I visited a brand that sells a coin counter online to small shops. They need a small DC gear motor to turn the coin disc, 100,000 a year, at no more than 6 euros each delivered. Returns eat their margin: parcels get dropped, and jammed counters come back as "dead".

**Work**
- 65 rpm unloaded at 12 V, in both directions.
- 0.45 N m without pause, in air up to 35 °C, bolted to their steel plate.
- Disc and coins press along the shaft with 10 N. A dropped parcel puts 80 N sideways on the shaft, at worst at its tip, at rest.
- Coins wedge the disc. The unit must stand being held still at full voltage, and work again once power has been off.
- With power off, the shopkeeper must be able to turn the disc back by hand.

**Supply**
- 9 to 12 V, 3.5 A at most. The controller reads more than 0.25 A as coins on the disc.
- Two leads, 100 mm or more, bare ends. They get pulled during assembly.
- The counter must pass EN 55014-1 for radio interference.

**Fit (fixed, their plate exists)**
- Shaft 5 mm, 4.5 across a 10 mm long flat, standing 19 mm out of the mounting face.
- Centring hole 10 mm, in 4 mm plate.
- Two M2.5 screws. From the shaft's axis, seen from the motor's side with the long free side up: 15.8 left and 16.8 up; 13.2 right and 1.0 up.
- Room from the shaft's axis: 16 mm down, 51 up, 21 to each side; 60 mm deep behind the plate.
- 200 g at most.

We have presses, moulding, machining, gear cutting and winding. Suppliers nearby cast zinc and aluminium, sinter, forge, heat-treat, plate, form wire, mould rubber and assemble circuits; catalogue parts come from the usual stockists.

## Design

## What the coin disc asks

Three cases size the unit. Running is 0.45 N m without pause. A jam is the full stall torque at 12 V, held until something cuts the current. A dropped parcel is 80 N at the shaft's tip, at rest.

## Motor beside the shaft

Only 16 mm is free on one side of the shaft. A 33 mm motor in line with it would reach 16.5 mm, so the motor moves 28.5 mm toward the long free side. A single worm stage would turn the corner cheaply, but at about 100:1 it locks, and the disc must turn back by hand. That leaves spur gears in a flat box, narrow at the shaft and wide under the motor.

The motor stands on a shelf sunk 3.6 mm into the box. The unit reaches 14.5 mm from the shaft on the tight side and 46.2 mm on the other, and is 52.1 mm deep.

## Four meshes to 104:1

Three even steps would need about 4.7:1 each. With 11 teeth of module 0.6 on the last pinion, the output wheel would have 52 teeth and a tip radius of 16 mm, before any wall. Four meshes of 10:32, 12:39, 12:40 and 11:33 give exactly 104:1, and the output wheel's tips stay at 10.3 mm.

The motor gives 7.8 mN m at 0.61 A. At an assumed 65% gear efficiency the output is 7.8 × 104 × 0.65 = 0.53 N m. At a stall, 45 mN m becomes 3.04 N m.

## Teeth for a jammed disc

With a tenth lost in each mesh, the tooth forces at a stall are 22, 54, 126 and 345 N, so the modules grow from 0.4 to 0.6. If one pair of output teeth takes everything, the flanks see 0.418 × √(367 × 206,000 / (3.5 × 0.85)) = 2,100 MPa. Only hardened steel stands that.

- Wheel A sees only 22 N, so we try brass; whether repeated jams mark its flanks is to be tested.
- Wheel B is 42CrMo4, already hardened when it is cut.
- Wheel C (DC01 strip) and the output wheel (C10C bar) are low-carbon steel with case-hardened teeth. Their bores are ground back to the soft core, because a hard knurl needs soft metal to bite.
- Pinions A, B and C are turned and hobbed in 16MnCr5, then case-hardened. The motor's pinion is free-cutting steel.

The compound gears turn on fixed, hardened pins held at both ends. The cover's holes leave them 0.05 mm a side, so at a stall they lean in the zinc until the cover carries its share; whether their seats stay tight is to be tested. Pins B and C are stepped, so that their shoulders are shut in between housing and cover.

## Shaft, bushes and the dropped parcel

The shaft runs in a long front bush and a short rear one, 11.05 mm apart at their middles. With 80 N at the tip, the front bush carries 80 × 29.3 / 11.05 = 212 N and the rear one 132 N. That is about 7 and 13 MPa at rest, which bronze bears, so the price needn't carry ball bearings. The 5 mm shaft bends to 80 × 15.5 / 12.3 = 101 MPa where it leaves the bush.

The front bush is turned, because it also centres the unit: its 9.96 mm boss stands 3.5 mm into the customer's hole. The rear one is a stock sintered bush. A 0.2 mm shim at each takes the axial load and can be changed to set the end play.

## One casting and one stamping

The housing is a zinc die casting with 1.5 mm walls. Aluminium would be lighter, but 200 g allows zinc, whose cooler melt makes the die last longer at this volume. Its bush and pin seats are all cut from the open side in one set-up, so the centre distances don't depend on re-clamping.

A second casting with dowels would close the box. A 1.5 mm stamped steel cover does it for less: two pegs half-sheared from the sheet locate it, and its screw heads lie flush. The customer's M2.5 screws pass through it into threads in the housing.

## A motor that idles under 0.25 A

Two ferrite arcs sit in a deep-drawn steel can round a three-slot rotor. Three coils of 5.5 ohm in delta give 3.7 ohm between brushes, about 4 with the rest of the circuit. At 15.8 mN m/A the speed is (12 − 0.2 × 4) / 0.0158 = 709 rad/s, or 6,770 rpm, and 65 rpm at the output. A stall draws about 3 A, or 12 / (2.75 + 0.33) = 3.9 A where a brush bridges two bars.

Plain steel strip would be the cheaper core, but its estimated extra loss of 0.57 W costs 0.05 A at 12 V, which is all the slack there is. The core is therefore 20 coated M400-50A sheets, interlocked in the die.

Insulators, commutator hub and ring, and brush holder are moulded. Commutator bars, terminals, brush arms and end plate are stamped. The arms are spot welded to their terminals, as solder there could melt again when the board is soldered on. The rotor runs in two stock sintered bushes.

## Cutting off a jam

A plain fuse would send every jam back as a return. A resettable one on the board holds 1.0 A and is sure to trip at 1.8 A, under the 2.2 A that a stall draws at 9 V. Its holding current falls by roughly 0.79% a kelvin from 23 °C, so it still carries 0.61 A at 72 °C. Under the cap we expect about 60 °C in 35 °C air.

The same board has a choke in each lead, and a ring varistor quenches sparks at the commutator. A cable tie through the board takes the pull on the leads, which leave by a slot in the moulded PP cap.

## Order of assembly, and service

Rear bush and pins are pressed into the housing, and the motor is screwed down from inside. Gear C, the output shaft, gear B and gear A follow in that order, as the output wheel and wheel B lie over wheel C, and wheel A over wheel B. Then come grease, front shim and cover. The board, with its leads tied on, is soldered to the terminals last, and the cap snaps over it.

The cap comes off with a firm pull. The motor's screws lie behind the gears, so in the field the unit is changed whole.

## Check against the note

- **Speed, 65 rpm at 12 V:** 65.1 rpm by calculation, the same both ways; to be measured, as flux and idle current are estimates.
- **0.45 N m without pause at 35 °C:** 0.53 N m by calculation; the heating is to be tested.
- **80 N and 10 N on the shaft:** to be tested together in a drop. Shaft and bushes bear 80 N at the tip by calculation; the front bush's seat in the cover is only 1.5 mm long and could tilt, so its press fit must be worked out for 212 × 1.5 = 318 N mm.
- **Held still at full voltage:** to be tested. We expect the fuse to trip within seconds at 12 V, and more slowly at 9 V. Until then one coil takes 2 A: 2² × 5.5 = 22 W heats its 1.8 g of copper by some 32 K a second. The trip time must be worked out against the enamel's limit, and a faster fuse fitted if need be. Restarting after power-off is to be tested too.
- **Sudden jam at speed:** missed for a rigid stop. There is no clutch, so before release a spring-loaded one must be added between wheel A and its pinion, and the teeth must survive a rigid stop at full speed in both directions. It may slip only above the stall torque, 45 × 3.2 = 144 mN m at wheel A, or a jam would no longer trip the fuse. Its spring and slipping faces have still to be worked out: between cover and wheel B there is 2.8 mm, and wheel A fills 2 mm of it.
- **Turning back by hand:** to be tested. The unit's idle drag alone is 0.2 × 15.8 × 104 = 329 mN m, or 0.33 N m.
- **Current:** missed, with up to 3.9 A at a stall against 3.5 A. The coils need over 6.2 ohm each, with speed and stall torque reworked. Reversed at speed, the motor would draw up to (12 + 11.2) / 3.08 = 7.5 A; the buyer must be asked to let it stop first. 0.2 A idle, to be tested.
- **Interference:** to be tested.
- **Leads:** length met, over 120 mm; the pull on the tie is to be tested.
- **Interfaces:** met: shaft 5 mm, 4.5 across a 10 mm flat, 19 mm out; boss 9.96 mm; M2.5 threads 15.8 left and 16.8 up, 13.2 right and 1.0 up.
- **Room:** met, with 14.5, 46.2 and 19 mm from the axis, and 52.1 mm deep. The leads come out on the long side. They are drawn bowing past the room; once fitted, they must bend within the 4.8 mm left there.
- **Mass:** 170 to 180 g on paper; met.
- **6 euros:** not costed; pieces, assembly and delivery must be added up before release. The stamped cover, plain bushes and brass first wheel serve it.

Two more weak spots: nothing seals the shaft against coin dust, so a rubber washer must be added in front of the bush, and brush life needs a running test.

design.py (build123d, millimetres) builds the pieces and their assembly, and ends with product, the parts list, where each made piece names the folder of its shop programs. Its other words: bodies: what moves as one, the first standing still; joins: how the copies of a body hold; joints: a tree, each at 0 in the pose drawn; couples: gears, screws, belts and cables; cables: drawn only; order: each copy with the way it comes from, and how far; show: about six seconds of the product at work; stands: false if it is held, hung or bolted down; mounted: what a wall, door or bench holds; in_place: wound, tied or threaded where it sits; carries: the load of its use; yearly: how many are made in a year; spec: the ratings, loads, sizes and flows of such a product; drives: what moves each axis; tools: tool points with their payload. Part 1 of 2:

FILE: design.py
"""12 V, 65 rpm gear motor: a 528-size brushed motor on a flat, egg-shaped spur gearbox, 104:1."""
import math
from functools import cache

from build123d import *


ON_FLOOR = (Align.CENTER, Align.CENTER, Align.MIN)


def polar(radius, angle, centre=(0, 0)):
    return centre[0] + radius * math.cos(math.radians(angle)), centre[1] + radius * math.sin(math.radians(angle))


def heading(start, end):
    return math.degrees(math.atan2(end[1] - start[1], end[0] - start[0]))


def apex(a, from_a, b, from_b, side):
    """The point at these distances from a and b; side 1 lies left of the line from a to b."""
    span = math.dist(a, b)
    corner = math.degrees(math.acos((from_a**2 + span**2 - from_b**2) / (2 * from_a * span)))
    return polar(from_a, heading(a, b) + side * corner, a)


def centres(mesh):
    return mesh[0] * (mesh[1] + mesh[2]) / 2


def ratio(mesh):
    return mesh[2] / mesh[1]


def pinion_of(mesh):
    return mesh[0], mesh[1], mesh[3]


def wheel_of(mesh):
    return mesh[0], mesh[2], -mesh[3]


def tip_diameter(module, teeth, shift):
    return module * (teeth + 2 + 2 * shift)


# Fits, on the diameter unless they are end play
TIGHT = 0.03
PIN_TIGHT = 0.02
PLAY = 0.04
PLASTIC_TIGHT = 0.08
KNURL_TIGHT = 0.06  # a hardened knurl bites into a softer wheel; knurls are drawn plain
DEEP_KNURL_TIGHT = 0.09  # in the soft bores of wheel C and the output wheel, which carry the most torque
GLUE_GAP = 0.05  # a side
END_PLAY = 0.1
LEAD_IN, SMALL_LEAD_IN = 0.3, 0.2

# Gearbox. The motor's axis is the z axis, and the output shaft's tip is at z = 0.
OFFSET = 28.5
MOTOR_AT, OUTPUT_AT = (0, 0), (0, -OFFSET)
REAR_R, NOSE_R, FLANK_R = 17, 14.5, 56  # the outline at the rim
COVER_Z, COVER_T = 19, 1.5
HOUSING_H, STEP = 12.2, 3.6
WALL = 1.5
RIM_Z = COVER_Z + COVER_T
SHELF_H = HOUSING_H - STEP
ROOM_H = SHELF_H - WALL
SHELF_Z = RIM_Z + SHELF_H
DRAFT_OUT, DRAFT_IN = 1, 2
EDGE_R, ROOT_R = 0.3, 0.5
RECESS_R = 16.8  # round the motor
HORN_X, HORN_Y, HORN_R = 18.3, -8.2, 1.4  # where the top ends, on each side of the motor
LOBE_R, LOBE_BLEND = 3.5, 1.5
LOBES = [(side * 15.5, -21.7) for side in (-1, 1)]
MOUNTS = [(-15.8, -11.7), (13.2, -27.5)]  # 33 apart, for the host machine's screws
MOUNT_D, MOUNT_PITCH, MOUNT_CLEAR = 2.5, 0.45, 2.7  # M2.5, tapped right through
BOSS_WALL, ROOM_CORNER_R = 1.25, 1.5
COVER_SCREWS = [*LOBES, polar(13.5, 105)]  # in the lobes and under the motor
MOTOR_SCREWS = [polar(8.5, angle) for angle in (60, 240)]
SCREW_D, SCREW_PITCH, SCREW_HEAD, SCREW_HEAD_H = 2, 0.4, 3.8, 1.2  # DIN 965 M2
SCREW_CLEAR, SCREW_SINK = 2.4, SCREW_D + 2 * SCREW_HEAD_H  # takes the whole head
RECESS_L, RECESS_W, RECESS_DEPTH = 1.9, 0.5, 0.9  # the screws' cross recess
COVER_SCREW_L, MOTOR_SCREW_L = 6, 4
THREAD_DEPTH, DRILL_DEPTH = 5.5, 6.7  # for the cover's screws
PILOT_D = 7.3  # takes the motor's collar

# Spur train: module, pinion teeth, wheel teeth, shift (plus on the pinion, minus on the wheel)
MESH_A = (0.4, 10, 32, 0.4)
MESH_B = (0.4, 12, 39, 0.3)
MESH_C = (0.5, 12, 40, 0.3)
MESH_OUT = (0.6, 11, 33, 0.35)
PRESSURE_ANGLE = 20
BACKLASH = 0.03  # off each tooth; teeth and pins run in about 1 g of grease, which isn't drawn
RATIO = math.prod(ratio(mesh) for mesh in (MESH_A, MESH_B, MESH_C, MESH_OUT))

# The fixed pins that the compound gears turn on
PIN_C_ANGLE, PIN_B_RADIUS = 98, 11
PIN_C = polar(centres(MESH_OUT), PIN_C_ANGLE, OUTPUT_AT)
PIN_B = apex(MOTOR_AT, PIN_B_RADIUS, PIN_C, centres(MESH_C), 1)
PIN_A = apex(MOTOR_AT, centres(MESH_A), PIN_B, centres(MESH_B), 1)
SMALL_PIN_D, SMALL_PIN_L = 2.5, 10  # pin A, ISO 8734
PIN_D, PIN_END_D, PIN_END_L = 3, 2 + PIN_TIGHT, 1.5  # pins B and C are stepped: their shoulders are shut in between housing and cover
PINS = [(PIN_A, SMALL_PIN_D), (PIN_B, PIN_END_D), (PIN_C, PIN_END_D)]
PIN_RELIEF = 0.1  # in the cover's holes, for the pegs' play and both pieces' errors of pitch
BORE_PLAY = 0.07  # the pinions' bores are reamed before hardening, so they have room for the quench
PIN_BOSS_D, PIN_RUN_OUT = 4.8, 0.7

# Two pegs, half-sheared from the cover, locate it and take the output's side load; their holes share pin A's reamer
PEGS = [(-13.2, -27.5), polar(13.8, 70)]
PEG_HOLE, PEG_PLAY, PEG_H = SMALL_PIN_D - PIN_TIGHT, 0.05, 0.8
PEG_REAMED, PEG_DRILL, PEG_DRILLED = 2, 2.3, 4

# The gears' heights over the housing's rim, their widths and their hubs. Each wheel, and the motor's pinion, is pressed on a knurl.
MOTOR_PINION_Z, MOTOR_PINION_W, PINION_BORE = 0.4, 3.5, 1.85
WHEEL_A_Z, WHEEL_A_W, SPIGOT_A = 0.4, 2, 3.8
WHEEL_B_Z, WHEEL_B_W, SPIGOT_B = 2.8, 1.5, 4.8
WHEEL_C_Z, WHEEL_C_W, SPIGOT_C = 4.7, 2, 5.2
OUTPUT_WHEEL_Z, OUTPUT_WHEEL_W = 0.75, 3.5
PINION_A_TOP, PINION_TOP = 4.6, 6.8
PIN_BOSS_Z = PINION_TOP + END_PLAY
PIN_BODY_L = PIN_BOSS_Z - END_PLAY / 2
SLEEVE_B, FOOT_C, FOOT_C_H = 4.5, 5, 0.4

# Output shaft and its bearings
SHAFT_D, FLAT_ACROSS, FLAT_ANGLE = 5, 4.5, -120
FLAT_L = 10
JOURNAL_D, WAIST_D = 6, 4.8
FRONT_BORE = JOURNAL_D + TIGHT  # closes by up to 0.03 when the bush is pressed in
TAIL_D, TAIL_HOLE, TAIL_CHAMFER = 4, 4.3, 0.4  # the inner end lies flush in the housing's top
BOSS_D, BOSS_H, FLANGE_D, FLANGE_T = 10, 3.5, 12, 0.5  # the front bush centres the unit in its host
REAR_BUSH_D, REAR_BUSH_L, REAR_BUSH_Z, REAR_BOSS_D = 8, 3, 7.3, 11  # ISO 2795
SHIM_T = 0.2  # DIN 988; 0.1 or 0.3 in its place sets the end play

# Motor: can and stator. Heights are from the can's front face.
CAN_D, CAN_L = 33, 29
CAN_T, CAN_BEND = 1.2, 1
CAN_BORE = CAN_D - 2 * CAN_T
COLLAR_D, COLLAR_H, COLLAR_BEND = PILOT_D - 0.06, 3.8, 0.5
BURR_D, BURR_H, BURR_BEND = 1.5, 1.3, 0.3  # drawn collars for the screws' threads
PADS = [(0, side * 12.3) for side in (-1, 1)]  # the same form, left shut: each carries and clocks a magnet
EAR_W, STAKE_W, STAKE_IN, STAKES = 5, 2.5, 0.6, 4
WINDOW_W, WINDOW_H, WINDOW_TOP, WINDOW_R = 4.5, 2.5, 23.5, 0.5  # take the cap's barbs
BUSH_BORE, BUSH_D, BUSH_L = 2.02, 5, 4  # 2 E7; the rear one is pressed to depth to set the end play
WASHER_BORE, WASHER_D, WASHER_T = 2.1, 4.5, 0.5
MAGNET_T, MAGNET_L, MAGNET_ARC, MAGNET_CHAMFER = 3.3, 16, 130, 0.5
NOTCH_W, NOTCH_H = 2.2, 0.8  # at its floor; its flanks of 45 degrees lead the magnet onto its pad
MAGNET_R, MAGNET_Z = CAN_BORE / 2 - GLUE_GAP, CAN_T + BURR_H - NOTCH_H
CLIP_WIRE, CLIP_LEG, CLIP_FREE = 0.8, 9, 12
CLIP_Z = CAN_T + CAN_BEND  # its legs stop on the can's corner

# Motor: rotor
ROTOR_SHAFT_D, ROTOR_SHAFT_L = 1.99, 40  # the journals, 2 f6
PINION_SEAT_D = 1.94  # over a knurl that passes through the front bush
CORE_BORE, CORE_SEAT_FROM, CORE_SEAT_TO = 2, 3, 19.5  # core and insulators pass over a journal onto the middle knurl
CORE_SEAT_D = CORE_BORE + KNURL_TIGHT
ROTOR_SHAFT_Z = MOTOR_PINION_Z - SHELF_H
POLES, LAMINATIONS, LAMINATION_T = 3, 20, 0.5
CORE_D, CORE_HUB_D, TOOTH_W, SHOE_R, SLOT_GAP = 23, 7, 5, 10, 2.2
CORE_L = LAMINATIONS * LAMINATION_T  # the die stacks to this height within half a sheet, adding or dropping one to suit the strip
INTERLOCK_R, INTERLOCK_D, INTERLOCK_H = 6.2, 1.5, 0.25  # a half-sheared peg on each tooth locks the sheets together
INSULATOR_T, INSULATOR_LAP = 0.8, 0.3
LUG_R, LUG_L, LUG_DRAFT = 4.6, 1.5, 4  # three lugs in the core's slots clock each insulator
SLEEVE_D, SLEEVE_FLAT, SLEEVE_L = 5, 1.9, 3.2  # its three flats clock the commutator
COIL_FROM, COIL_TO, COIL_T, COIL_WIRE, COIL_TURNS = 3.9, 8.3, 2, 0.18, 195
CORE_Z = CAN_T + WASHER_T + END_PLAY + SLEEVE_L + INSULATOR_T
STACK_GAP = 0.4  # core and commutator are each set to a height from the shaft's end; this gap takes the stack's scatter
COMMUTATOR_Z = CORE_Z + CORE_L + INSULATOR_T + SLEEVE_L + STACK_GAP
COMMUTATOR_D, COMMUTATOR_L, HUB_FLANGE_D, HUB_FLANGE_T = 5, 6.2, 8, 0.8
HUB_BORE = 2.03  # bonded on the shaft, as the filled resin would crack in a press fit
SOCKET_D, SOCKET_L, RIB_H = 7, 1.6, 0.2
BAR_T, BAR_L, BAR_ARC, BAR_PLAY = 0.4, 5.2, 92, 0.1  # the play is at each trimmed edge
BAR_EDGE = polar(COMMUTATOR_D / 2 - BAR_T, BAR_ARC / 2)[0]  # from the axis to the plane of a bar's two edges
TANG_W, TANG_R, TANG_BEND = 1.6, 6.4, 0.35
NECK_R, NECK_W, NECK_L = 5.5, 0.9, 0.7  # the coils' ends are wrapped round the tang's neck
RING_SEAT_H = BAR_T + TANG_BEND
RING_D, RING_T = 6.8, 0.9
VARISTOR_D, VARISTOR_BORE, VARISTOR_T = 10, 7, 0.9
BAR_Z = COMMUTATOR_Z + HUB_FLANGE_T
TOP_WASHER_Z = COMMUTATOR_Z + COMMUTATOR_L + END_PLAY

# Motor: brush gear and end plate
BRUSH_L, BRUSH_W, BRUSH_SHANK, BRUSH_Z = 3, 2, 1.2, 23.2
ARM_T, ARM_W, ARM_BEND, ARM_ROOT, ARM_TIP = 0.15, 2.5, 1, 2, 1.8
ARM_FREE = 9  # degrees of preload, 0.17 N on the brush
LIFT_HOLES = [(side * 4.35, side * 4.6) for side in (-1, 1)]  # their centres lie 0.3 inboard of the free arms
LIFT_HOLE = 2.6  # for two pointed 2.5 pins of the closing tool, which wedge the brushes clear of the commutator
TAG_W, TAG_T, TAG_R = 2.8, 0.5, 11.25  # standard 2.8 x 0.5 tags, 22.5 apart
TAG_L, TAG_HOLE, TAG_CORNER, TAG_FOOT_W, TAG_FOOT_H = 8, 1.2, 0.8, 5, 3.4
PLATE_T, PLATE_BOSS_H, PLATE_PLAY, RIM_OVER = 0.8, 2.4, 0.1, 0.8
PLATE_Z = CAN_L - RIM_OVER - PLATE_T
HOLDER_T, HOLDER_HOLE, SKIRT_PLAY = 1.2, 7, 0.3
POST_W, POST_T, POST_H, POST_CORNER = 5, 3, 3.6, 0.6
HOLDER_Z = PLATE_Z - HOLDER_T
SKIRT_L = HOLDER_Z - MAGNET_Z - MAGNET_L - SKIRT_PLAY

# Suppression board, leads and cap
BOARD_D, BOARD_T, BOARD_HOLE, BOARD_SLOT = 30, 1.2, 8, (3.3, 1)
BOARD_Z = SHELF_Z + PLATE_Z + POST_H
FUSE_HOLD, FUSE_TRIP = 1, 1.8  # A at room temperature, an 1812 resettable fuse
LEAD_D, CORE_WIRE_D = 1.4, 0.8  # 22 AWG
LEAD_PADS, LEAD_HOLE = [(side * 2, 8.3) for side in (-1, 1)], 1.1  # red, black
LEAD_Z = BOARD_Z + BOARD_T + LEAD_D / 2
TIE_W, TIE_T, TIE_HEAD, TIE_HEAD_H, TIE_Y = 2.5, 1, 4.5, 3.7, 12.2  # takes the pull of the leads
TIE_HOLES, TIE_HOLE = [(side * 2.1, TIE_Y) for side in (-1, 1)], 2.9
CAP_D, CAP_H, CAP_Z, CAP_EDGE_R, CAP_DRAFT = 35.4, 26.2, 44.9, 1, 0.65
CAP_TOP_T, CAP_LEDGE = 1.2, 0.35
BARB_W, BARB_H, BARB_LAND = 4, 0.5, 0.5
BARB_RAMP, BARB_BACK = 25, 40  # degrees from the axis: on the back ramp the cap strips off its core
CAP_RIBS, CAP_RIB_W, CAP_RIB_L, CAP_TIGHT = 3, 1, 9, 0.1  # crush ribs
CAP_SLOT_W, CAP_SLOT_FLARE = 2 * LEAD_D + 0.3, 0.5  # lets the leads out at the rear


def flank_ends(inset):
    """Where the flank on +x runs into the rear arc and into the nose arc."""
    centre = apex(MOTOR_AT, FLANK_R - REAR_R, OUTPUT_AT, FLANK_R - NOSE_R, -1)
    return [polar(FLANK_R - inset, heading(centre, end), centre) for end in (MOTOR_AT, OUTPUT_AT)]


def egg(inset=0):
    """The gearbox's outline: two end arcs joined by two flank arcs."""
    rear, nose = flank_ends(inset)
    with BuildSketch(mode=Mode.PRIVATE) as outline:
        with BuildLine():
            ThreePointArc(rear, (0, REAR_R - inset), (-rear[0], rear[1]))
            RadiusArc((-rear[0], rear[1]), (-nose[0], nose[1]), inset - FLANK_R)
            ThreePointArc((-nose[0], nose[1]), (0, inset - NOSE_R - OFFSET), nose)
            RadiusArc(nose, rear, inset - FLANK_R)
        make_face()
    return outline.sketch


def corners_on(sketch, circles):
    return [v for v in sketch.vertices() if any(abs(math.dist((v.X, v.Y), at) - r) < 0.001 for at, r in circles)]


def gearbox_outline():
    plain = egg()
    with BuildSketch(mode=Mode.PRIVATE) as outline:
        add(plain)
        with Locations(*LOBES):
            Circle(LOBE_R)
        fillet([v for v in corners_on(outline, [(at, LOBE_R) for at in LOBES]) if abs(v.Y - LOBES[0][1]) > 1], LOBE_BLEND)
    return outline.sketch


def gear_outline(module, teeth, shift):
    """Involute teeth, the first on +x."""
    alpha = math.radians(PRESSURE_ANGLE)
    pitch = module * teeth / 2
    base, tip, root = pitch * math.cos(alpha), pitch + module * (1 + shift), pitch - module * (1.25 - shift)
    thick = module * (math.pi / 2 + 2 * shift * math.tan(alpha)) - BACKLASH

    def half_angle(r):
        a = math.acos(min(base / r, 1))
        return math.degrees(thick / (2 * pitch) + math.tan(alpha) - alpha - math.tan(a) + a)

    radii = [base + (tip - base) * (k / 4) ** 1.5 for k in range(5)]
    foot, blend = half_angle(base), module / 4
    swing, belly = math.degrees(blend / root), 1 - math.sqrt(0.5)
    edges = []
    for middle in (k * 360 / teeth for k in range(teeth)):
        for side in (-1, 1):
            flank = [Vector(polar(r, middle + side * half_angle(r))) for r in radii]
            corner = [polar(root + up * blend, middle + side * (foot + out * swing)) for up, out in ((1, 0), (belly, belly), (0, 1))]
            edges += [Edge.make_spline(flank), Edge.make_line(corner[0], flank[0]), Edge.make_three_point_arc(*corner)]
        edges.append(Edge.make_three_point_arc(*(polar(tip, middle + k * half_angle(tip)) for k in (-1, 0, 1))))
        gap = 180 / teeth - foot - swing
        edges.append(Edge.make_three_point_arc(*(polar(root, middle + 180 / teeth + k * gap) for k in (-1, 0, 1))))
    outline = Face(Wire(edges))
    return outline if outline.normal_at().Z > 0 else -outline


def shelf_pocket(radius, front, half_width, depth, taper):
    """What the motor's shelf takes out of the top: a round recess that opens toward the rear."""
    with BuildPart(mode=Mode.PRIVATE) as pocket:
        with BuildSketch() as plan:
            Circle(radius)
            with Locations((0, front)):
                Rectangle(2 * half_width, 2 * REAR_R, align=(Align.CENTER, Align.MIN))
            with Locations((-half_width - 2, front), (half_width + 2, front)):
                Rectangle(4, 8)
            fillet([v for v in plan.vertices() if abs(v.Y - front) < 0.001], HORN_R)
        extrude(amount=depth, taper=taper)
        fillet(pocket.faces().sort_by(Axis.Z)[-1].edges(), EDGE_R)
    return pocket.part.moved(Location((0, 0, HOUSING_H), (0, 180, 0)))


@cache
def housing_skin():
    """The casting's outside: a drafted egg with two lobes, stepped down under the motor."""
    outline, pocket = gearbox_outline(), shelf_pocket(RECESS_R, HORN_Y, HORN_X, STEP, DRAFT_IN)
    with BuildPart(mode=Mode.PRIVATE) as skin:
        extrude(outline, HOUSING_H, taper=DRAFT_OUT)
        add(pocket, mode=Mode.SUBTRACT)
        fillet(skin.faces().sort_by(Axis.Z)[-1].edges(), EDGE_R)
    return skin.part


@cache
def housing_room():
    """The gear room, less the shelf and the bosses that hang into it."""
    inside, slope = egg(WALL), math.tan(math.radians(2 * DRAFT_IN))
    shelf = shelf_pocket(RECESS_R + WALL + STEP * slope, HORN_Y - 4, 2 * REAR_R, STEP + WALL, 2 * DRAFT_IN)
    with BuildPart(mode=Mode.PRIVATE) as room:
        with BuildSketch():
            add(inside)
            with Locations(*MOUNTS):
                Circle(MOUNT_D / 2 + BOSS_WALL, mode=Mode.SUBTRACT)
            with Locations(*COVER_SCREWS):
                Circle(SCREW_D / 2 + BOSS_WALL, mode=Mode.SUBTRACT)
            with Locations(*PEGS):
                Circle(PEG_HOLE / 2 + BOSS_WALL, mode=Mode.SUBTRACT)
            offset(amount=-ROOM_CORNER_R)
            offset(amount=ROOM_CORNER_R)
        extrude(amount=HOUSING_H - WALL, taper=DRAFT_IN)
        add(shelf, mode=Mode.SUBTRACT)
        for at, d, z in ((OUTPUT_AT, REAR_BOSS_D, REAR_BUSH_Z), (PIN_A, PIN_BOSS_D, PINION_A_TOP + END_PLAY), (PIN_B, PIN_BOSS_D, PIN_BOSS_Z), (PIN_C, PIN_BOSS_D, PIN_BOSS_Z)):
            with Locations((*at, z)):
                Cone(d / 2, d / 2 + STEP * slope, STEP, align=ON_FLOOR, mode=Mode.SUBTRACT)
        fillet(room.faces().sort_by(Axis.Z)[-1].edges(), ROOT_R)
    return room.part


def make_housing():
    skin, room = housing_skin(), housing_room()
    with BuildPart() as housing:
        add(skin)
        add(room, mode=Mode.SUBTRACT)
        with Locations(Plane((0, 0, SHELF_H))):
            CounterSinkHole(PILOT_D / 2, PILOT_D / 2 + COLLAR_BEND, WALL + 1, 90)
        with Locations(Location((*OUTPUT_AT, REAR_BUSH_Z), (180, 0, 0))):
            CounterSinkHole(REAR_BUSH_D / 2, REAR_BUSH_D / 2 + LEAD_IN, REAR_BUSH_L, 90)
        with Locations((*OUTPUT_AT, REAR_BUSH_Z)):
            Cylinder(TAIL_HOLE / 2, HOUSING_H, align=ON_FLOOR, mode=Mode.SUBTRACT)
        for at, d in PINS:
            with Locations(at):
                Cylinder((d - PIN_TIGHT) / 2, SHELF_H + PIN_RUN_OUT, align=ON_FLOOR, mode=Mode.SUBTRACT)
        with Locations(*[Location((*at, ROOM_H), (180, 0, 0)) for at in MOTOR_SCREWS]):
            CounterSinkHole(SCREW_CLEAR / 2, SCREW_SINK / 2, WALL, 90)
        with Locations(*MOUNTS):
            Cylinder(MOUNT_D / 2, HOUSING_H, align=ON_FLOOR, mode=Mode.SUBTRACT)
        with Locations(*COVER_SCREWS):
            Cylinder(SCREW_D / 2, THREAD_DEPTH, align=ON_FLOOR, mode=Mode.SUBTRACT)
            Cylinder((SCREW_D - SCREW_PITCH) / 2, DRILL_DEPTH, align=ON_FLOOR, mode=Mode.SUBTRACT)
        with Locations(*[Location((*at, 0), (180, 0, 0)) for at in PEGS]):
            CounterSinkHole(PEG_HOLE / 2, PEG_HOLE / 2 + SMALL_LEAD_IN, PEG_REAMED, 90)
            Hole(PEG_DRILL / 2, PEG_DRILLED)
    return housing.part


def make_cover():
    outline = gearbox_outline()
    with BuildPart() as cover:
        extrude(outline, COVER_T)
        with Locations(*MOUNTS):
            Hole(MOUNT_CLEAR / 2)
        for at, d in [(OUTPUT_AT, BOSS_D), *((at, pin + PIN_RELIEF) for at, pin in PINS)]:
            with Locations((*at, COVER_T)):
                CounterSinkHole(d / 2, d / 2 + SMALL_LEAD_IN, COVER_T, 90)
        with Locations(*[Location((*at, 0), (180, 0, 0)) for at in COVER_SCREWS]):
            CounterSinkHole(SCREW_CLEAR / 2, SCREW_SINK / 2, COVER_T, 90)
        with Locations(*[(*at, COVER_T) for at in PEGS]):
            Cylinder((PEG_HOLE - PEG_PLAY) / 2, PEG_H, align=ON_FLOOR)
        with Locations(*PEGS):
            Cylinder((PEG_HOLE - PEG_PLAY) / 2, PEG_H, align=ON_FLOOR, mode=Mode.SUBTRACT)
    return cover.part


def turned(profile):
    """A solid of revolution from (diameter, z) corners."""
    with BuildPart(mode=Mode.PRIVATE) as solid:
        with BuildSketch(Plane.XZ):
            Polygon(*[(d / 2, z) for d, z in profile], align=None)
        revolve(axis=Axis.Z)
    return solid.part


def front_bush_profile():
    """z = 0 under the flange, which the output wheel keeps down on the cover."""
    end, seat = -COVER_T - BOSS_H, BOSS_D + 2 * TIGHT
    return [(FRONT_BORE, end), (BOSS_D - 2 * LEAD_IN, end), (BOSS_D - PLAY, end + LEAD_IN), (BOSS_D - PLAY, -COVER_T - LEAD_IN), (seat, -COVER_T), (seat, 0), (FLANGE_D, 0), (FLANGE_D, FLANGE_T), (FRONT_BORE, FLANGE_T)]


def make_front_bush():
    blank = turned(front_bush_profile())
    with BuildPart() as bush:
        add(blank)
        chamfer(bore_rims(bush, FRONT_BORE), SMALL_LEAD_IN)
    return bush.part


def output_shaft_profile():
    step, shoulder = COVER_Z - BOSS_H, RIM_Z + OUTPUT_WHEEL_Z
    seat_end, tail, top = shoulder + OUTPUT_WHEEL_W, RIM_Z + REAR_BUSH_Z - SHIM_T - END_PLAY / 2, RIM_Z + HOUSING_H
    journal, seat, tail_d = JOURNAL_D - PLAY, SHAFT_D + DEEP_KNURL_TIGHT, TAIL_D - PLAY
    return [(0, 0), (SHAFT_D - 2 * LEAD_IN, 0), (SHAFT_D, LEAD_IN), (SHAFT_D, step), (journal, step + LEAD_IN), (journal, shoulder), (seat, shoulder), (seat, seat_end),
            (WAIST_D, seat_end + LEAD_IN), (WAIST_D, tail), (tail_d, tail), (tail_d, top - TAIL_CHAMFER), (tail_d - 2 * TAIL_CHAMFER, top), (0, top)]


def make_output_shaft():
    blank = turned(output_shaft_profile())
    with BuildPart() as shaft:
        add(blank)
        with Locations((FLAT_ACROSS - SHAFT_D / 2, 0, 0)):
            Box(SHAFT_D, SHAFT_D, FLAT_L, align=(Align.MIN, Align.CENTER, Align.MIN), mode=Mode.SUBTRACT)
    return shaft.part


def bore_rims(piece, bore):
    return piece.edges().filter_by(GeomType.CIRCLE).filter_by(lambda edge: abs(edge.radius - bore / 2) < 0.001 and edge.is_closed).sort_by(Axis.Z)


def make_motor_pinion():
    teeth = gear_outline(*pinion_of(MESH_A))
    with BuildPart() as gear:
        extrude(teeth, MOTOR_PINION_W)
        Hole(PINION_BORE / 2)
        chamfer(bore_rims(gear, PINION_BORE), SMALL_LEAD_IN)
    return gear.part


def make_wheel_a():
    teeth = gear_outline(*wheel_of(MESH_A))
    with BuildPart() as wheel:
        extrude(teeth, WHEEL_A_W)
        Hole(SPIGOT_A / 2)
        chamfer(bore_rims(wheel, SPIGOT_A)[-1], SMALL_LEAD_IN)
    return wheel.part


def make_wheel_b():
    teeth = gear_outline(*wheel_of(MESH_B))
    with BuildPart() as wheel:
        extrude(teeth, WHEEL_B_W)
        Hole(SPIGOT_B / 2)
        chamfer(bore_rims(wheel, SPIGOT_B)[-1], SMALL_LEAD_IN)
    return wheel.part


def make_wheel_c():
    """Hard teeth and a soft bore; the lead-ins keep the knurl off the case of both faces."""
    teeth = gear_outline(*wheel_of(MESH_C))
    with BuildPart() as wheel:
        extrude(teeth, WHEEL_C_W)
        Hole(SPIGOT_C / 2)
        chamfer(bore_rims(wheel, SPIGOT_C), LEAD_IN)
    return wheel.part


def make_output_wheel():
    """Hard teeth and a soft bore; the lead-ins keep the knurl off the case of both faces."""
    teeth = gear_outline(*wheel_of(MESH_OUT))
    with BuildPart() as wheel:
        extrude(teeth, OUTPUT_WHEEL_W)
        Hole(SHAFT_D / 2)
        chamfer(bore_rims(wheel, SHAFT_D), LEAD_IN)
    return wheel.part


# Each pinion: its teeth, their lower and upper face, its bore, and the outline of its hub. z = 0 is the housing's rim.
def pinion_a_sizes():
    teeth_z, seat = WHEEL_A_Z + WHEEL_A_W, SPIGOT_A + KNURL_TIGHT
    hub = [(seat - LEAD_IN, END_PLAY), (seat, END_PLAY + LEAD_IN), (seat, teeth_z)]
    return pinion_of(MESH_B), teeth_z, PINION_A_TOP, SMALL_PIN_D + BORE_PLAY, hub


def pinion_b_sizes():
    teeth_z, seat = WHEEL_B_Z + WHEEL_B_W, SPIGOT_B + KNURL_TIGHT
    hub = [(SLEEVE_B, END_PLAY), (SLEEVE_B, WHEEL_B_Z - LEAD_IN), (seat, WHEEL_B_Z), (seat, teeth_z)]
    return pinion_of(MESH_C), teeth_z, PINION_TOP, PIN_D, hub


def pinion_c_sizes():
    seat = SPIGOT_C + DEEP_KNURL_TIGHT
    hub = [(FOOT_C, END_PLAY), (FOOT_C, END_PLAY + FOOT_C_H), (seat, WHEEL_C_Z), (seat, PINION_TOP - LEAD_IN), (seat - LEAD_IN, PINION_TOP)]
    return pinion_of(MESH_OUT), END_PLAY + FOOT_C_H, WHEEL_C_Z, PIN_D, hub


def pinion(gear, teeth_from, teeth_to, bore, hub):
    teeth = gear_outline(*gear).moved(Pos(Z=teeth_from))
    sleeve = turned([(0, hub[0][1]), *hub, (0, hub[-1][1])])
    with BuildPart(mode=Mode.PRIVATE) as piece:
        extrude(teeth, teeth_to - teeth_from)
        add(sleeve)
        Hole(bore / 2)
        chamfer(bore_rims(piece, bore), SMALL_LEAD_IN)
    return piece.part


def make_pinion_a():
    return pinion(*pinion_a_sizes())


def make_pinion_b():
    return pinion(*pinion_b_sizes())


def make_pinion_c():
    return pinion(*pinion_c_sizes())


def drawn_shell(punch_side, bends, thickness):
    """Both faces of a drawn piece, as (radius, z, bend radius) corners from the axis outward."""
    die_side = []
    for k, (r, z) in enumerate(punch_side):
        ways = [(Vector(b) - Vector(a)).normalized() for a, b in zip(punch_side, punch_side[1:])][max(k - 1, 0):k + 1]
        die_side.append((r + thickness * sum(w.Y for w in ways), z - thickness * sum(w.X for w in ways)))
    inner = [(*p, abs(b) + (thickness if b < 0 else 0)) for p, b in zip(punch_side, bends)]
    outer = [(*p, abs(b) + (thickness if b > 0 else 0)) for p, b in zip(die_side, bends)]
    return inner, outer


def revolved(corners):
    """A solid of revolution from (radius, z, corner radius)."""
    with BuildPart(mode=Mode.PRIVATE) as solid:
        with BuildSketch(Plane.XZ) as section:
            Polygon(*[c[:2] for c in corners], align=None)
            for r, z, bend in corners:
                if bend:
                    fillet(section.vertices().sort_by_distance((r, z, 0))[0], bend)
        revolve(axis=Axis.Z)
    return solid.part


def can_section(length):
    """The can's inner face and its bends, from the axis to the rim."""
    neck, floor = COLLAR_D / 2 - CAN_T, CAN_T - COLLAR_H
    inside = [(0, floor), (neck, floor), (neck, CAN_T), (CAN_BORE / 2, CAN_T), (CAN_BORE / 2, length)]
    return inside, [0, COLLAR_BEND, -COLLAR_BEND, CAN_BEND, 0]


def burr_solids():
    """A screw's collar or a magnet's pad in the can's floor: the pin that draws it, and the mound that it raises inside."""
    radius, top = BURR_D / 2 + CAN_T, BURR_H + CAN_T
    pin = revolved([(0, -1, 0), (BURR_D / 2, -1, 0), (BURR_D / 2, BURR_H, BURR_BEND), (0, BURR_H, 0)])
    mound = revolved([(0, 0.5, 0), (radius, 0.5, 0), (radius, top, BURR_BEND + CAN_T), (0, top, 0)])
    return pin, mound


@cache
def open_can():
    """The can before its rim is staked."""
    inner, outer = drawn_shell(*can_section(CAN_L), CAN_T)
    cup, (dimple, burr) = revolved(inner + outer[::-1]), burr_solids()
    with BuildPart(mode=Mode.PRIVATE) as can:
        add(cup)
        Cylinder(BUSH_D / 2, CAN_L, mode=Mode.SUBTRACT)
        with Locations(*MOTOR_SCREWS):
            add(burr)
            Hole(SCREW_D / 2)
        with Locations(*PADS):
            add(burr)
            add(dimple, mode=Mode.SUBTRACT)
        with Locations((0, 0, PLATE_Z)):
            Box(EAR_W, 2 * CAN_D, CAN_L, align=ON_FLOOR, mode=Mode.SUBTRACT)
        with BuildSketch(Plane.YZ):
            with Locations((0, WINDOW_TOP - WINDOW_H / 2)):
                RectangleRounded(WINDOW_W, WINDOW_H, WINDOW_R)
        extrude(amount=CAN_D, both=True, mode=Mode.SUBTRACT)
    return can.part


def make_can():
    blank = open_can()
    with BuildPart() as can:
        add(blank)
        for radius, mode in ((CAN_D / 2, Mode.SUBTRACT), (CAN_BORE / 2, Mode.ADD)):
            with BuildSketch(Plane.XY.offset(CAN_L - RIM_OVER)):
                with PolarLocations(radius, STAKES, 180 / STAKES):
                    Rectangle(2 * STAKE_IN, STAKE_W)
            extrude(amount=RIM_OVER, mode=mode)
    return can.part


def end_plate_faces(radius=CAN_D / 2):
    """z = 0 is the plate's inner face."""
    neck = BUSH_D / 2 - 0.1
    outside = [(0, PLATE_T + PLATE_BOSS_H), (neck + PLATE_T, PLATE_T + PLATE_BOSS_H), (neck + PLATE_T, PLATE_T), (radius, PLATE_T)]
    return drawn_shell(outside, [0, -COLLAR_BEND, COLLAR_BEND, 0], PLATE_T)


def make_end_plate():
    outside, inside = end_plate_faces()
    dish = revolved(outside + inside[::-1])
    with BuildPart() as plate:
        add(dish)
        with BuildSketch():
            Circle((CAN_BORE - PLATE_PLAY) / 2)
            Rectangle(CAN_D - 0.5, EAR_W - PLATE_PLAY)
            Circle(BUSH_D / 2, mode=Mode.SUBTRACT)
            with Locations((0, -TAG_R), (0, TAG_R)):
                RectangleRounded(POST_W, POST_T, POST_CORNER, mode=Mode.SUBTRACT)
            with Locations(*LIFT_HOLES):
                Circle(LIFT_HOLE / 2, mode=Mode.SUBTRACT)
        extrude(amount=2 * PLATE_BOSS_H, mode=Mode.INTERSECT)
    return plate.part


def holder_solids():
    """The brush holder's cup and the room in it; z = 0 is the floor's inner face."""
    outer, low = (CAN_BORE - PLATE_PLAY) / 2, -SKIRT_L
    lean = -low * math.tan(math.radians(DRAFT_OUT))
    outside = revolved([(0, low, 0), (outer, low, 0), (outer - lean, HOLDER_T, ROOT_R), (0, HOLDER_T, 0)])
    room = revolved([(0, low, 0), (outer - HOLDER_T, low, 0), (outer - HOLDER_T - lean, 0, ROOT_R), (0, 0, 0)])
    return outside, room


def make_brush_holder():
    """The skirt keeps the magnets down on their pads; two posts carry the tags through the end plate."""
    outside, room = holder_solids()
    with BuildPart() as holder:
        add(outside)
        add(room, mode=Mode.SUBTRACT)
        Hole(HOLDER_HOLE / 2)
        with Locations(*LIFT_HOLES):
            Hole(LIFT_HOLE / 2)
        with BuildSketch(Plane.XY.offset(HOLDER_T)):
            with Locations((0, -TAG_R), (0, TAG_R)):
                RectangleRounded(POST_W + 2 * TIGHT, POST_T + 2 * TIGHT, POST_CORNER + TIGHT)
        extrude(amount=PLATE_T)
        extrude(holder.faces().group_by(Axis.Z)[-1], POST_H - PLATE_T, taper=DRAFT_IN)
        with Locations((0, -TAG_R), (0, TAG_R)):
            Box(TAG_W - 2 * TIGHT, TAG_T - TIGHT, TAG_L, align=ON_FLOOR, mode=Mode.SUBTRACT)
        with Locations((0, -TAG_R, HOLDER_T + PLATE_T), (0, TAG_R, HOLDER_T + PLATE_T)):
            Box(TAG_W + 0.2, 2 * TAG_T, TAG_L, align=ON_FLOOR, mode=Mode.SUBTRACT)
    return holder.part


def make_terminal():
    """Flat in x and y; y = 0 is the shoulder under the holder's floor. The board, soldered on above the post, locks it in."""
    with BuildPart() as terminal:
        with BuildSketch() as blank:
            Rectangle(TAG_FOOT_W, TAG_FOOT_H, align=(Align.CENTER, Align.MAX))
            Rectangle(TAG_W, TAG_L, align=(Align.CENTER, Align.MIN))
            fillet(blank.vertices().group_by(Axis.Y)[-1], TAG_CORNER)
            with Locations((0, TAG_L - TAG_W / 2)):
                Circle(TAG_HOLE / 2, mode=Mode.SUBTRACT)
        extrude(amount=TAG_T)
    return terminal.part


def make_brush_arm():
    """In the motor's plan: the root lies on the tag's foot, and the long leg carries the brush."""
    leg_x, root_y = COMMUTATOR_D / 2 + BRUSH_L, TAG_R - TAG_T / 2
    with BuildPart() as arm:
        with BuildSketch() as strip:
            Polygon((-ARM_ROOT, root_y), (-ARM_ROOT, root_y - ARM_T), (leg_x, root_y - ARM_T), (leg_x, -ARM_TIP), (leg_x + ARM_T, -ARM_TIP), (leg_x + ARM_T, root_y), align=None)
            fillet(strip.vertices().sort_by_distance((leg_x + ARM_T, root_y, 0))[0], ARM_BEND + ARM_T)
            fillet(strip.vertices().sort_by_distance((leg_x, root_y - ARM_T, 0))[0], ARM_BEND)
        extrude(amount=ARM_W)
        with Locations((leg_x, 0, ARM_W / 2)):
            Box(1, BRUSH_SHANK, BRUSH_SHANK, mode=Mode.SUBTRACT)
    return arm.part


def make_brush():
    with BuildPart() as brush:
        Box(COMMUTATOR_D / 2 + BRUSH_L, BRUSH_W, ARM_W, align=(Align.MIN, Align.CENTER, Align.MIN))
        with Locations((COMMUTATOR_D / 2 + BRUSH_L, 0, ARM_W / 2)):
            Box(2, BRUSH_SHANK + TIGHT, BRUSH_SHANK + TIGHT)
        Cylinder(COMMUTATOR_D / 2, ARM_W, align=ON_FLOOR, mode=Mode.SUBTRACT)
    return brush.part


def make_magnet():
    with BuildPart() as magnet:
        with BuildSketch(Plane.XZ.rotated((0, 0, -MAGNET_ARC / 2))) as section:
            with Locations((MAGNET_R, 0)):
                Rectangle(MAGNET_T, MAGNET_L, align=(Align.MAX, Align.MIN))
            chamfer(section.vertices().group_by(Axis.X)[-1], MAGNET_CHAMFER)
        revolve(axis=Axis.Z, revolution_arc=MAGNET_ARC)
        with BuildSketch(Plane.YZ):
            Trapezoid(NOTCH_W + 2 * NOTCH_H, NOTCH_H, 45, align=(Align.CENTER, Align.MIN))
        extrude(amount=CAN_D, mode=Mode.SUBTRACT)
    return magnet.part


def clip_corner():
    """Where a leg of the clip lies, in the corner between a magnet's end and the can."""
    radius = (CAN_BORE - CLIP_WIRE) / 2
    return polar(radius, MAGNET_ARC / 2 + math.degrees(math.asin(CLIP_WIRE / 2 / radius)))


def make_magnet_clip():
    half = clip_corner()[0]
    with BuildPart() as clip:
        with BuildLine(Plane.XZ) as path:
            Line((half, 0), (half, CLIP_LEG))
            ThreePointArc((half, CLIP_LEG), (0, CLIP_LEG + half), (-half, CLIP_LEG))
            Line((-half, CLIP_LEG), (-half, 0))
        with BuildSketch():
            with Locations((half, 0)):
                Circle(CLIP_WIRE / 2)
        sweep(path=path.wire())
    return clip.part


def rotor_shaft_steps():
    """(diameter, from, to) of the pinion's knurl, the front journal, the middle knurl and the rear journal."""
    ends = [0, MOTOR_PINION_W, CORE_SEAT_FROM - ROTOR_SHAFT_Z, CORE_SEAT_TO - ROTOR_SHAFT_Z, ROTOR_SHAFT_L]
    return list(zip((PINION_SEAT_D, ROTOR_SHAFT_D, CORE_SEAT_D, ROTOR_SHAFT_D), ends, ends[1:]))


def make_rotor_shaft():
    with BuildPart() as shaft:
        for d, start, end in rotor_shaft_steps():
            with Locations((0, 0, start)):
                Cylinder(d / 2, end - start, align=ON_FLOOR)
        rims = shaft.edges().filter_by(GeomType.CIRCLE).sort_by(Axis.Z)
        chamfer([rims[0], rims[-1]], LEAD_IN)
    return shaft.part


def core_outline(lap=0):
    """Three teeth with their pole shoes; the insulator laps over the teeth and the hub."""
    with BuildSketch(mode=Mode.PRIVATE) as outline:
        Circle(CORE_D / 2 - lap)
        Circle(SHOE_R - lap, mode=Mode.SUBTRACT)
        with PolarLocations(SHOE_R, POLES, 180 / POLES):
            Rectangle(CORE_D / 2, SLOT_GAP, mode=Mode.SUBTRACT)
        Circle(CORE_HUB_D / 2 + lap)
        with PolarLocations(SHOE_R / 2, POLES):
            Rectangle(SHOE_R, TOOTH_W + 2 * lap)
    return outline.sketch


def make_lamination():
    outline = core_outline()
    with BuildPart() as lamination:
        extrude(outline, LAMINATION_T)
        Hole(CORE_BORE / 2)
        with PolarLocations(INTERLOCK_R, POLES):
            Cylinder(INTERLOCK_D / 2, INTERLOCK_H, align=ON_FLOOR, mode=Mode.SUBTRACT)
            with Locations((0, 0, LAMINATION_T)):
                Cylinder((INTERLOCK_D + PIN_TIGHT) / 2, INTERLOCK_H, align=ON_FLOOR)
    return lamination.part


def sleeve_outline():
    """Round, with a flat toward each tooth."""
    with BuildSketch(mode=Mode.PRIVATE) as outline:
        Circle(SLEEVE_D / 2)
        RegularPolygon(SLEEVE_FLAT, POLES, major_radius=False, rotation=180 / POLES, mode=Mode.INTERSECT)
    return outline.sketch


def make_core_insulator():
    """z = 0 lies on the core; three holes clear the top sheet's pegs."""
    outline, core, sleeve = core_outline(INSULATOR_LAP), core_outline(TIGHT), sleeve_outline()
    with BuildPart() as insulator:
        with BuildSketch():
            add(outline)
            Circle(LUG_R)
            with PolarLocations(INTERLOCK_R, POLES):
                Circle(INTERLOCK_D / 2 + END_PLAY, mode=Mode.SUBTRACT)
        extrude(amount=INSULATOR_T)
        with BuildSketch():
            Circle(LUG_R)
            add(core, mode=Mode.SUBTRACT)
        extrude(amount=LUG_L, dir=(0, 0, -1), taper=LUG_DRAFT)
        with BuildSketch(Plane.XY.offset(INSULATOR_T)):
            add(sleeve)
        extrude(amount=SLEEVE_L, taper=DRAFT_OUT)
        with BuildSketch(Plane.XY.offset(INSULATOR_T)):
            with PolarLocations(COIL_TO + END_PLAY + INSULATOR_T / 2, POLES):
                Rectangle(INSULATOR_T, TOOTH_W)
        extrude(amount=COIL_T, taper=DRAFT_OUT)
        Hole(CORE_BORE / 2)
        chamfer(bore_rims(insulator, CORE_BORE)[0], LEAD_IN)
    return insulator.part


def make_coil():
    """Round the tooth on +x; z = 0 is the middle of the core. 0.085 mWb a pole gives 15.8 mN m/A, and 6,800 rpm at 12 V."""
    wide, high = TOOTH_W + 2 * INSULATOR_LAP, CORE_L + 2 * INSULATOR_T
    with BuildPart() as coil:
        with BuildSketch(Plane.YZ.offset(COIL_FROM)):
            RectangleRounded(wide + 2 * COIL_T, high + 2 * COIL_T, COIL_T)
            Rectangle(wide, high, mode=Mode.SUBTRACT)
        extrude(amount=COIL_TO - COIL_FROM)
    return coil.part


def make_commutator_hub():
    """z = 0 is the floor of the socket that fits the insulator's sleeve. Ribs part the bars, clear of ring and brushes; slots in the ring's seat take the tangs."""
    barrel, sleeve = COMMUTATOR_D / 2 - BAR_T, sleeve_outline()
    with BuildPart() as hub:
        Cylinder(HUB_FLANGE_D / 2, HUB_FLANGE_T, align=ON_FLOOR)
        with BuildSketch(Plane.XY.offset(HUB_FLANGE_T)):
            Circle(RING_D / 2)
            with PolarLocations(RING_D / 2, POLES, 180 / POLES):
                Rectangle(RING_D - barrel, TANG_W + 2 * BAR_PLAY, mode=Mode.SUBTRACT)
        extrude(amount=RING_SEAT_H)
        Cylinder(barrel, COMMUTATOR_L, align=ON_FLOOR)
        chamfer(hub.faces().sort_by(Axis.Z)[-1].edges(), SMALL_LEAD_IN)
        with BuildSketch(Plane.XY.offset(HUB_FLANGE_T)):
            Circle(barrel + RIB_H)
            RegularPolygon(BAR_EDGE - BAR_PLAY, POLES, major_radius=False, mode=Mode.INTERSECT)
        extrude(amount=BAR_L)
        with BuildSketch():
            Circle(SOCKET_D / 2)
            add(sleeve, mode=Mode.SUBTRACT)
        extrude(amount=-SOCKET_L)
        chamfer(hub.faces().sort_by(Axis.Z)[0].inner_wires()[0].edges(), SMALL_LEAD_IN)
        Hole(HUB_BORE / 2)
        chamfer(bore_rims(hub, HUB_BORE)[0], LEAD_IN)
    return hub.part


def bar_faces(reach=TANG_R, top=BAR_L):
    """z = 0 is the hub's flange."""
    return drawn_shell([(COMMUTATOR_D / 2, top), (COMMUTATOR_D / 2, BAR_T), (reach, BAR_T)], [0, TANG_BEND, 0], BAR_T)


def make_commutator_bar():
    """A copper shell centred on +x, with a necked tang turned outward at its foot."""
    outside, inside = bar_faces()
    sleeve = revolved(outside + inside[::-1])
    with BuildPart() as bar:
        add(sleeve)
        with BuildSketch():
            with Locations((BAR_EDGE, 0)):
                Rectangle(TANG_R, polar(COMMUTATOR_D, BAR_ARC / 2)[1], align=(Align.MIN, Align.CENTER))
        extrude(amount=BAR_L, mode=Mode.INTERSECT)
        with BuildSketch():
            Circle(2 * TANG_R)
            Rectangle(4 * TANG_R, TANG_W, mode=Mode.SUBTRACT)
            with Locations((NECK_R, -TANG_W / 2), (NECK_R, TANG_W / 2)):
                Rectangle(NECK_L, TANG_W - NECK_W)
        extrude(amount=RING_SEAT_H + BAR_PLAY, mode=Mode.SUBTRACT)
    return bar.part


def ring(bore, outside, length):
    with BuildPart(mode=Mode.PRIVATE) as piece:
        Cylinder(outside / 2, length, align=ON_FLOOR)
        Hole(bore / 2)
    return piece.part


def make_commutator_ring():
    """Tight on the bars, it clamps them to the hub, also while their tangs are soldered."""
    bore = COMMUTATOR_D - PLASTIC_TIGHT
    with BuildPart() as band:
        Cylinder(RING_D / 2, RING_T, align=ON_FLOOR)
        Hole(bore / 2)
        chamfer(bore_rims(band, bore)[0], SMALL_LEAD_IN)
    return band.part


def make_board():
    with BuildPart() as board:
        with BuildSketch():
            Circle(BOARD_D / 2)
            Circle(BOARD_HOLE / 2, mode=Mode.SUBTRACT)
            with Locations((-TAG_R, 0), (TAG_R, 0)):
                SlotOverall(*BOARD_SLOT, rotation=90, mode=Mode.SUBTRACT)
            with Locations(*LEAD_PADS):
                Circle(LEAD_HOLE / 2, mode=Mode.SUBTRACT)
            with Locations(*TIE_HOLES):
                Circle(TIE_HOLE / 2, mode=Mode.SUBTRACT)
        extrude(amount=BOARD_T)
    return board.part

def make_cable_tie():
    """Drawn tight round both leads and the board; z = 0 is the board's underside."""
    wide, high = 2 * LEAD_D, BOARD_T + LEAD_D  # one loop, without its ratchet
    with BuildPart() as tie:
        with BuildSketch(Plane.XZ):
            with Locations((0, high / 2)):
                RectangleRounded(wide + 2 * TIE_T, high + 2 * TIE_T, TIE_T)
                Rectangle(wide, high, mode=Mode.SUBTRACT)
        extrude(amount=TIE_W / 2, both=True)
        with Locations((0, 0, high)):
            Box(TIE_HEAD, TIE_HEAD, TIE_HEAD_H, align=ON_FLOOR)
    return tie.part


def cap_solids():
    """The cap's outside and the room in it; z = 0 is its mouth. Its taper centres on the can, and a ledge stops on the can's rim."""
    lean = math.tan(math.radians(CAP_DRAFT))
    ledge_z, grip = SHELF_Z + CAN_L - CAP_Z, CAN_D / 2
    mouth, inside, roof = grip + ledge_z * lean, grip - CAP_LEDGE, CAP_H - CAP_TOP_T
    outside = revolved([(0, 0, 0), (CAP_D / 2, 0, 0), (CAP_D / 2 - CAP_H * lean, CAP_H, CAP_EDGE_R), (0, CAP_H, 0)])
    room = revolved([(0, 0, 0), (mouth + LEAD_IN, 0, 0), (mouth, LEAD_IN, 0), (grip, ledge_z, 0),
                     (inside, ledge_z, 0), (inside - (roof - ledge_z) * lean, roof, ROOT_R), (0, roof, 0)])
    return outside, room


def make_cap():
    """Crush ribs grip the can. Two barbs snap into its windows, and their back ramps draw the ledge down on its rim; a firm pull takes the cap off."""
    outside, room = cap_solids()
    top, half = LEAD_Z + LEAD_D - CAP_Z, CAP_SLOT_W / 2
    tip, root = CAN_D / 2 - BARB_H, CAN_D / 2 + BARB_H
    ramp, back = ((root - tip) / math.tan(math.radians(angle)) for angle in (BARB_RAMP, BARB_BACK))
    catch = SHELF_Z + WINDOW_TOP - CAP_Z - back / 2
    crest, ledge_z = (CAN_D - CAP_TIGHT) / 2, SHELF_Z + CAN_L - CAP_Z
    with BuildPart() as cap:
        add(outside)
        add(room, mode=Mode.SUBTRACT)
        with BuildSketch(Plane.XZ):
            Polygon((root, catch - BARB_LAND - ramp), (root, catch + back), (tip, catch), (tip, catch - BARB_LAND), align=None)
            mirror(about=Plane.YZ)
        extrude(amount=BARB_W / 2, both=True)
        for k in range(CAP_RIBS):
            with BuildSketch(Plane.XZ.rotated((0, 0, k * 360 / CAP_RIBS - 90))):
                Polygon((root, ledge_z - CAP_RIB_L - ramp), (root, ledge_z), (crest, ledge_z), (crest, ledge_z - CAP_RIB_L), align=None)
            extrude(amount=CAP_RIB_W / 2, both=True)
        with BuildSketch(Plane.XZ) as slot:
            Polygon((-half - CAP_SLOT_FLARE, 0), (half + CAP_SLOT_FLARE, 0), (half, top), (-half, top), align=None)
            fillet(slot.vertices().group_by(Axis.Y)[-1], LEAD_D / 2)
        extrude(amount=-CAP_D, mode=Mode.SUBTRACT)
    return cap.part


def make_screw(length):
    """DIN 965 countersunk screw; z = 0 is the top of its head."""
    rim = SCREW_HEAD_H - (SCREW_HEAD - SCREW_D) / 2
    blank = turned([(0, 0), (SCREW_HEAD, 0), (SCREW_HEAD, -rim), (SCREW_D, -SCREW_HEAD_H), (SCREW_D, SMALL_LEAD_IN - length), (SCREW_D - 2 * SMALL_LEAD_IN, -length), (0, -length)])
    with BuildPart() as screw:
        add(blank)
        with BuildSketch():
            Rectangle(RECESS_L, RECESS_W)
            Rectangle(RECESS_W, RECESS_L)
        extrude(amount=-RECESS_DEPTH, mode=Mode.SUBTRACT)
    return screw.part


def make_small_pin():
    with BuildPart() as pin:
        Cylinder(SMALL_PIN_D / 2, SMALL_PIN_L, align=ON_FLOOR)
        chamfer(pin.edges().filter_by(GeomType.CIRCLE), SMALL_LEAD_IN)
    return pin.part


def make_gear_pin():
    """Both ends are alike; z = 0 is the lower shoulder. The upper shoulder is pressed home on its boss, which sets the pin square."""
    with BuildPart() as pin:
        with Locations((0, 0, -PIN_END_L)):
            Cylinder(PIN_END_D / 2, PIN_BODY_L + 2 * PIN_END_L, align=ON_FLOOR)
        chamfer(pin.edges().filter_by(GeomType.CIRCLE), SMALL_LEAD_IN)
        Cylinder((PIN_D - BORE_PLAY) / 2, PIN_BODY_L, align=ON_FLOOR)
    return pin.part


def make_bush(bore, outside, length):
    """A bought sintered bush, with the oversize that it is sold with."""
    with BuildPart() as bush:
        Cylinder((outside + TIGHT) / 2, length, align=ON_FLOOR)
        Hole(bore / 2)
        chamfer(bush.edges().filter_by(GeomType.CIRCLE), SMALL_LEAD_IN)
    return bush.part


def at_rim(centre, z=0, turn=0):
    return Location((*centre, RIM_Z + z), (0, 0, turn))


def wheel_at(centre, z, driver, mesh):
    """A wheel with a gap toward its pinion."""
    return at_rim(centre, z, heading(centre, driver) + 180 / mesh[2])


def in_motor(z, turn=0):
    return Location((0, 0, SHELF_Z + z), (0, 0, turn))


BRUSH_TURNS = (90, 270)  # the tags stand on x, and the brushes and magnets on y
POLE_TURNS = [k * 360 / POLES for k in range(POLES)]
BAR_TURNS = [turn + 180 / POLES for turn in POLE_TURNS]

if __name__ == "__main__":
    pin, cover_screw, motor_screw = make_gear_pin(), make_screw(COVER_SCREW_L), make_screw(MOTOR_SCREW_L)
    motor_bush = make_bush(BUSH_BORE, BUSH_D, BUSH_L)
    washer = ring(WASHER_BORE, WASHER_D, WASHER_T)
    magnet, clip, lamination, insulator, coil = make_magnet(), make_magnet_clip(), make_lamination(), make_core_insulator(), make_coil()
    bar, terminal, arm, brush = make_commutator_bar(), make_terminal(), make_brush_arm(), make_brush()
    assembly = Compound(children=[
        at_rim(MOTOR_AT) * make_housing(),  # Housing-1
        at_rim(MOTOR_AT, -COVER_T) * make_cover(),  # Cover-1
        *[Location((*at, COVER_Z), (180, 0, 0)) * cover_screw for at in COVER_SCREWS],  # Cover screw
        *[Location((*at, RIM_Z + ROOM_H), (180, 0, 0)) * motor_screw for at in MOTOR_SCREWS],  # Motor screw
        at_rim(PIN_A, -COVER_T) * make_small_pin(),  # Small gear pin-1
        *[at_rim(at, PIN_BOSS_Z - PIN_BODY_L) * pin for at in (PIN_B, PIN_C)],  # Gear pin
        at_rim(OUTPUT_AT) * make_front_bush(),  # Front bush-1
        at_rim(OUTPUT_AT, REAR_BUSH_Z) * make_bush(TAIL_D, REAR_BUSH_D, REAR_BUSH_L),  # Rear bush-1
        at_rim(OUTPUT_AT, FLANGE_T) * ring(JOURNAL_D + 0.05, FLANGE_D, SHIM_T),  # Front shim-1
        at_rim(OUTPUT_AT, REAR_BUSH_Z - SHIM_T) * ring(TAIL_D + 0.05, REAR_BUSH_D, SHIM_T),  # Rear shim-1
        Location((*OUTPUT_AT, 0), (0, 0, FLAT_ANGLE)) * make_output_shaft(),  # Output shaft-1
        wheel_at(OUTPUT_AT, OUTPUT_WHEEL_Z, PIN_C, MESH_OUT) * make_output_wheel(),  # Output wheel-1
        at_rim(PIN_C, 0, heading(PIN_C, OUTPUT_AT)) * make_pinion_c(),  # Pinion C-1
        wheel_at(PIN_C, WHEEL_C_Z + WHEEL_C_W, PIN_B, MESH_C) * Rot(X=180) * make_wheel_c(),  # Wheel C-1
        at_rim(PIN_B, 0, heading(PIN_B, PIN_C)) * make_pinion_b(),  # Pinion B-1
        wheel_at(PIN_B, WHEEL_B_Z, PIN_A, MESH_B) * make_wheel_b(),  # Wheel B-1
        at_rim(PIN_A, 0, heading(PIN_A, PIN_B)) * make_pinion_a(),  # Pinion A-1
        wheel_at(PIN_A, WHEEL_A_Z, MOTOR_AT, MESH_A) * make_wheel_a(),  # Wheel A-1
        at_rim(MOTOR_AT, MOTOR_PINION_Z, heading(MOTOR_AT, PIN_A)) * make_motor_pinion(),  # Motor pinion-1
        in_motor(0) * make_can(),  # Motor can-1
        *[in_motor(z) * motor_bush for z in (CAN_T - BUSH_L, TOP_WASHER_Z + WASHER_T)],  # Motor bush
        *[in_motor(z) * washer for z in (CAN_T, TOP_WASHER_Z)],  # Thrust washer
        *[in_motor(MAGNET_Z, turn) * magnet for turn in BRUSH_TURNS],  # Stator magnet
        *[in_motor(CLIP_Z, turn) * Pos(Y=clip_corner()[1]) * clip for turn in BRUSH_TURNS],  # Magnet clip
        in_motor(ROTOR_SHAFT_Z) * make_rotor_shaft(),  # Rotor shaft-1
        *[in_motor(CORE_Z + k * LAMINATION_T) * lamination for k in range(LAMINATIONS)],  # Lamination
        *[place * insulator for place in (in_motor(CORE_Z) * Rot(X=180), in_motor(CORE_Z + CORE_L))],  # Core insulator
        *[in_motor(CORE_Z + CORE_L / 2, turn) * coil for turn in POLE_TURNS],  # Rotor coil
        in_motor(COMMUTATOR_Z) * make_commutator_hub(),  # Commutator hub-1
        *[in_motor(BAR_Z, turn) * bar for turn in BAR_TURNS],  # Commutator bar
        in_motor(BAR_Z + RING_SEAT_H) * make_commutator_ring(),  # Commutator ring-1
        in_motor(BAR_Z + BAR_T) * ring(VARISTOR_BORE, VARISTOR_D, VARISTOR_T),  # Varistor-1
        in_motor(HOLDER_Z, BRUSH_TURNS[0]) * make_brush_holder(),  # Brush holder-1
        in_motor(PLATE_Z, BRUSH_TURNS[0]) * make_end_plate(),  # End plate-1
        *[in_motor(HOLDER_Z, turn) * Location((0, TAG_R + TAG_T / 2, 0), (90, 0, 0)) * terminal for turn in BRUSH_TURNS],  # Terminal
        *[in_motor(BRUSH_Z, turn) * arm for turn in BRUSH_TURNS],  # Brush arm
        *[in_motor(BRUSH_Z, turn) * brush for turn in BRUSH_TURNS],  # Brush
        Location((0, 0, BOARD_Z)) * make_board(),  # Suppression board-1
        Location((0, TIE_Y, BOARD_Z)) * make_cable_tie(),  # Cable tie-1
        Location((0, 0, CAP_Z)) * make_cap(),  # Cap-1
    ])


def made(folder, material, finish, **more):
    return {"folder": folder, "material": material, "finish": finish, **more}


def bought(name, material, finish, **more):
    return {"bought": name, "material": material, "finish": finish, **more}


def screw(length):
    thread = {"male": True, "d": SCREW_D, "pitch": SCREW_PITCH, "from": [0, 0, -SCREW_HEAD_H], "to": [0, 0, -length]}
    return bought(f"DIN 965 M{SCREW_D}x{length} countersunk cross-recess screw, precoated with threadlocker", "steel", "zinc steel", threads=[thread])


def copies(name, count):
    return [f"{name}-{k + 1}" for k in range(count)]


def hinge(name, body, centre):
    return {"name": name, "type": "hinge", "on": "case", "moves": body, "at": [*centre, RIM_Z], "axis": [0, 0, 1]}


def put(names, way, travel):
    return {"put": [names] if isinstance(names, str) else names, "from": way, "travel": travel}


def lead(finish, pad, side, path, tip):
    """A stranded lead from its pad, under the tie and out through the cap's slot, with both ends bare and tinned."""
    start = [side * LEAD_D / 2, TIE_Y - TIE_W * 0.6, LEAD_Z]
    points = [start, [side * LEAD_D / 2, TIE_Y + TIE_W, LEAD_Z], [side * LEAD_D / 2, CAP_D / 2 - 0.7, LEAD_Z], *path]
    inner = [["case", [*pad, BOARD_Z], [0, 0, 1]], ["case", [*pad, BOARD_Z + BOARD_T], [0, 0, 1]], ["case", start, [0, 1, 0]]]
    return [{"d": LEAD_D, "finish": finish, "through": [["case", p] for p in points]},
            {"d": CORE_WIRE_D, "finish": "tin", "through": inner},
            {"d": CORE_WIRE_D, "finish": "tin", "through": [["case", path[-1]], ["case", tip]]}]


def coil_end(turn, side):
    """One end of a coil, wrapped round the tang of the bar beside it and soldered."""
    low, high = SHELF_Z + CORE_Z + CORE_L + INSULATOR_T + COIL_T / 2, SHELF_Z + BAR_Z
    radius, step = NECK_R, side * 180 / POLES
    points = [[*polar(radius, turn + 0.6 * step), low], [*polar(radius, turn + 0.8 * step), (low + high) / 2], [*polar(radius, turn + step), high]]
    return {"d": COIL_WIRE, "finish": "copper", "through": [["rotor", p] for p in points]}


MOTOR_TORQUE, STALL_TORQUE = 7.8, 45  # mN m, at 0.61 A and at 2.95 A
EFFICIENCY, OUTPUT_RPM = 0.65, 65
AMBIENT = 35  # deg C at most for the rated load without pause, bolted to a metal host
RATED_TORQUE, PEAK_TORQUE = (round(torque * RATIO * EFFICIENCY / 1000, 2) for torque in (MOTOR_TORQUE, STALL_TORQUE))
RED_PATH = [[-1.5, 21.5, 61], [-3.5, 23.5, 57.5], [-7, 22.5, 54], [-11, 19, 52], [-15.8, 12.8, 50.5], [-19.4, 3.5, 48], [-20, -7, 44.5], [-18, -16, 41.5], [-14.2, -24.2, 39.6], [-10.5, -31.5, 39.4], [-5.5, -39, 43], [-1, -44.5, 49.5], [1, -47.5, 59.5], [0.5, -48, 68.5], [-2.5, -47, 77]]
